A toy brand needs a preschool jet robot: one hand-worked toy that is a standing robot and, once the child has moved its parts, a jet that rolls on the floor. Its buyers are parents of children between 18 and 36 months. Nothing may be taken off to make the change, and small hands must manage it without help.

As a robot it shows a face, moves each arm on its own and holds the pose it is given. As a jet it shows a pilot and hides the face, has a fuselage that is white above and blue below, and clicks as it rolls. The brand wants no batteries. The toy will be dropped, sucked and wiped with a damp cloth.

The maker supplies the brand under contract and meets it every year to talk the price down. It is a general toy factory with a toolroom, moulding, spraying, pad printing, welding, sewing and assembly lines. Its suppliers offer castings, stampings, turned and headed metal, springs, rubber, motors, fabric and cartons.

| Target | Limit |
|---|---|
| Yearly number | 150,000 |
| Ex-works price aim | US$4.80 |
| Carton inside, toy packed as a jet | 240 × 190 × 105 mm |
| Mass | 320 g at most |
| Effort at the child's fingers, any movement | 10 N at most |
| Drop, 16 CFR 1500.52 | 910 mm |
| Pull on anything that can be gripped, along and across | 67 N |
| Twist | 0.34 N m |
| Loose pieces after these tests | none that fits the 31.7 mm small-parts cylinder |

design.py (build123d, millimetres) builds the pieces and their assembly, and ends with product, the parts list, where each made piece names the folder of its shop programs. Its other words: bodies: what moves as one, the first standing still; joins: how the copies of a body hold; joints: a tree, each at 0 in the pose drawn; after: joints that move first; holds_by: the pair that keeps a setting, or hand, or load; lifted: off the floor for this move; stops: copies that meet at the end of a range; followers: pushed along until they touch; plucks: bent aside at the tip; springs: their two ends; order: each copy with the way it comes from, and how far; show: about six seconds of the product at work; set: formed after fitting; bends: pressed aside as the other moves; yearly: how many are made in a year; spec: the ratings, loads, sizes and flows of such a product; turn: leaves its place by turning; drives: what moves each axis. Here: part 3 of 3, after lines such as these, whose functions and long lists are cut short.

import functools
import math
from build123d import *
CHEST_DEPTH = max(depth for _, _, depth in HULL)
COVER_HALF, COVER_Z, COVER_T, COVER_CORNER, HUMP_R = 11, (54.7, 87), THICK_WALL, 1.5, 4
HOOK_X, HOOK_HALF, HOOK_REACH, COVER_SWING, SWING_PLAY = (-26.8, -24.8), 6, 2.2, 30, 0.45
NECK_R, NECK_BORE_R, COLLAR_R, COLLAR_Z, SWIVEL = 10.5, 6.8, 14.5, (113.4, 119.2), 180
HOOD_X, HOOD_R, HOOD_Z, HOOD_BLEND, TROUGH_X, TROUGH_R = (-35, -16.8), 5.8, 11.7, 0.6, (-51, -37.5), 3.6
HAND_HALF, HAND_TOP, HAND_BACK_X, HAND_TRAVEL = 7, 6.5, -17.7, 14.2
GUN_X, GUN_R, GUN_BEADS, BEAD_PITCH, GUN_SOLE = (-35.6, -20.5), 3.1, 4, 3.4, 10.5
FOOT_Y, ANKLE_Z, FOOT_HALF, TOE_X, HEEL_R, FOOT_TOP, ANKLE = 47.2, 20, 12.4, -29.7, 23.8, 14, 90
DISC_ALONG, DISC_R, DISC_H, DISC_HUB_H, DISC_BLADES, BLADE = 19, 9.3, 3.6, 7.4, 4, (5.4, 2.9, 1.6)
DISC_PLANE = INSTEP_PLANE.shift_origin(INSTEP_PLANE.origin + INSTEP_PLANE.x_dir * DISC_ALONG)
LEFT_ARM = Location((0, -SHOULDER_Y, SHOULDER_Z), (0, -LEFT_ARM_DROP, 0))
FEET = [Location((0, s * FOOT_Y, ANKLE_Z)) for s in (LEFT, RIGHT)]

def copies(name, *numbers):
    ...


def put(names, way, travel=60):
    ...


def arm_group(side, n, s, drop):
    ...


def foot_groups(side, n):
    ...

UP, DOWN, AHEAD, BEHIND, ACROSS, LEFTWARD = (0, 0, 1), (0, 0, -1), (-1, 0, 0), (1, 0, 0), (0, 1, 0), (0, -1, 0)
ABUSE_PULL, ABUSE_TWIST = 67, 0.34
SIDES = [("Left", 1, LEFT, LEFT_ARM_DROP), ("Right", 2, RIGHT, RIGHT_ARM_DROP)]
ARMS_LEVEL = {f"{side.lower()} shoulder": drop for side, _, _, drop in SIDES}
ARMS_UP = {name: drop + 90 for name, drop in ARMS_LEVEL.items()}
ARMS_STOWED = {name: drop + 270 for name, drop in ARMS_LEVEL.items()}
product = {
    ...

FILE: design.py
    "order": [
        *[arm_group(*arm) for arm in SIDES],
        *foot_groups("left", 1), *foot_groups("right", 2),
        {"group": "head", "steps": [{"put": ["Face half-1"]}, *[put([name], BEHIND) for name in ("Centre post-1", "Pilot spring-1", "Pilot-1", "Cockpit half-1")]]},
        {"group": "nose gear", "steps": [{"put": ["Nose back-1"]}, put(["Nose wheel-1"], BEHIND), put(["Nose pin-1"], LEFTWARD)]},
        {"group": "nose", "steps": [
            {"put": ["Nose front-1"]}, put(["Canopy-1"], BEHIND), put(copies("Click spring", 2, 3), BEHIND), put(["Nose cap-1"], BEHIND), put(["@head"], BEHIND),
            put(["@left arm"], BEHIND, 120), put(["@right arm"], BEHIND, 120), put(["@nose gear"], BEHIND), put(copies("Nose screw", 1, 2, 3), BEHIND)]},
        {"group": "wheel set", "steps": [{"put": ["Plain wheel-1", "Toothed wheel-1"]}, put(["Main axle-1"], LEFTWARD, 70)]},
        {"put": ["Back shell-1"]}, put(["Tail fin-1"], BEHIND), put(copies("Screw", 12, 13), AHEAD), put(["Click spring-1"], AHEAD), put(copies("Wing tip", 1, 2), AHEAD),
        put(["@left foot"], AHEAD), put(["@right foot"], AHEAD), put(["Left wing cover-1", "Right wing cover-1"], AHEAD), put(copies("Screw", *range(5, 11)), AHEAD),
        put(["@nose"], AHEAD, 100), put(["Clicker reed-1"], AHEAD), put(["Belly shell-1"], AHEAD, 100), put(copies("Screw", 1, 2, 3, 4), AHEAD, 100),
        put(["@wheel set"], AHEAD),
        {**put(["Axle cover-1"], AHEAD), "turn": {"at": [-CHEST_DEPTH, 0, COVER_Z[1]], "axis": ACROSS, "angle": COVER_SWING}}, put(["Screw-11"], AHEAD),
    ],
    "show": [
        {"move": {**ARMS_LEVEL, "left hand slide": HAND_TRAVEL, "right hand slide": HAND_TRAVEL}, "seconds": 1},
        {"move": {**ARMS_UP, "left hand slide": 0, "right hand slide": 0}, "seconds": 1},
        {"move": {"swivel": SWIVEL}, "seconds": 1.5},
        {"move": ARMS_STOWED, "seconds": 1.2},
        {"move": {"left ankle": ANKLE, "right ankle": ANKLE}, "seconds": 0.8},
        {"move": {"main wheels": 720, "nose wheel": -720}, "seconds": 1, "steady": True},
    ],
    # a small part is pulled the way it would come off, then across; the disc's twist acts at its rim.
    "spec": {"grams": 280, "use": "toy", "drop_mm": 910, "loads": [
        {"on": "Left hand-1", "newtons": ABUSE_PULL, "way": list(Plane(LEFT_ARM).z_dir),
         "at": list((LEFT_ARM * Pos(GUN_X[0] + BEAD_PITCH / 2, 0, HOOD_Z + GUN_R)).position)},
        *[{"on": copy, "newtons": ABUSE_PULL, "way": list(way)} for copy, way in (
            ("Plain wheel-1", LEFTWARD), ("Toothed wheel-1", ACROSS), ("Cuff-1", -Plane(LEFT_ARM).x_dir), ("Nose cap-1", UP), ("Wing tip-1", LEFTWARD),
            ("Foot disc-1", DISC_PLANE.z_dir), ("Cuff-1", ACROSS), ("Nose cap-1", BEHIND), ("Nose cap-1", ACROSS), ("Wing tip-1", BEHIND),
            ("Foot disc-1", ACROSS), ("Tail fin-1", ACROSS), ("Plain wheel-1", AHEAD), ("Nose wheel-1", BEHIND), ("Canopy-1", BEHIND), ("Sole-1", DOWN))],
        {"on": "Foot disc-1", "newtons": round(1000 * ABUSE_TWIST / DISC_R), "way": list(ACROSS), "at": list((FEET[0] * DISC_PLANE.location * Pos(DISC_R, 0, DISC_H)).position)},
        *[{"joint": joint, "newton_metres": ABUSE_TWIST} for joint in ("swivel", "left shoulder", "left ankle", "main wheels")],
        {"joint": "left hand slide", "newtons": ABUSE_PULL}]},
}
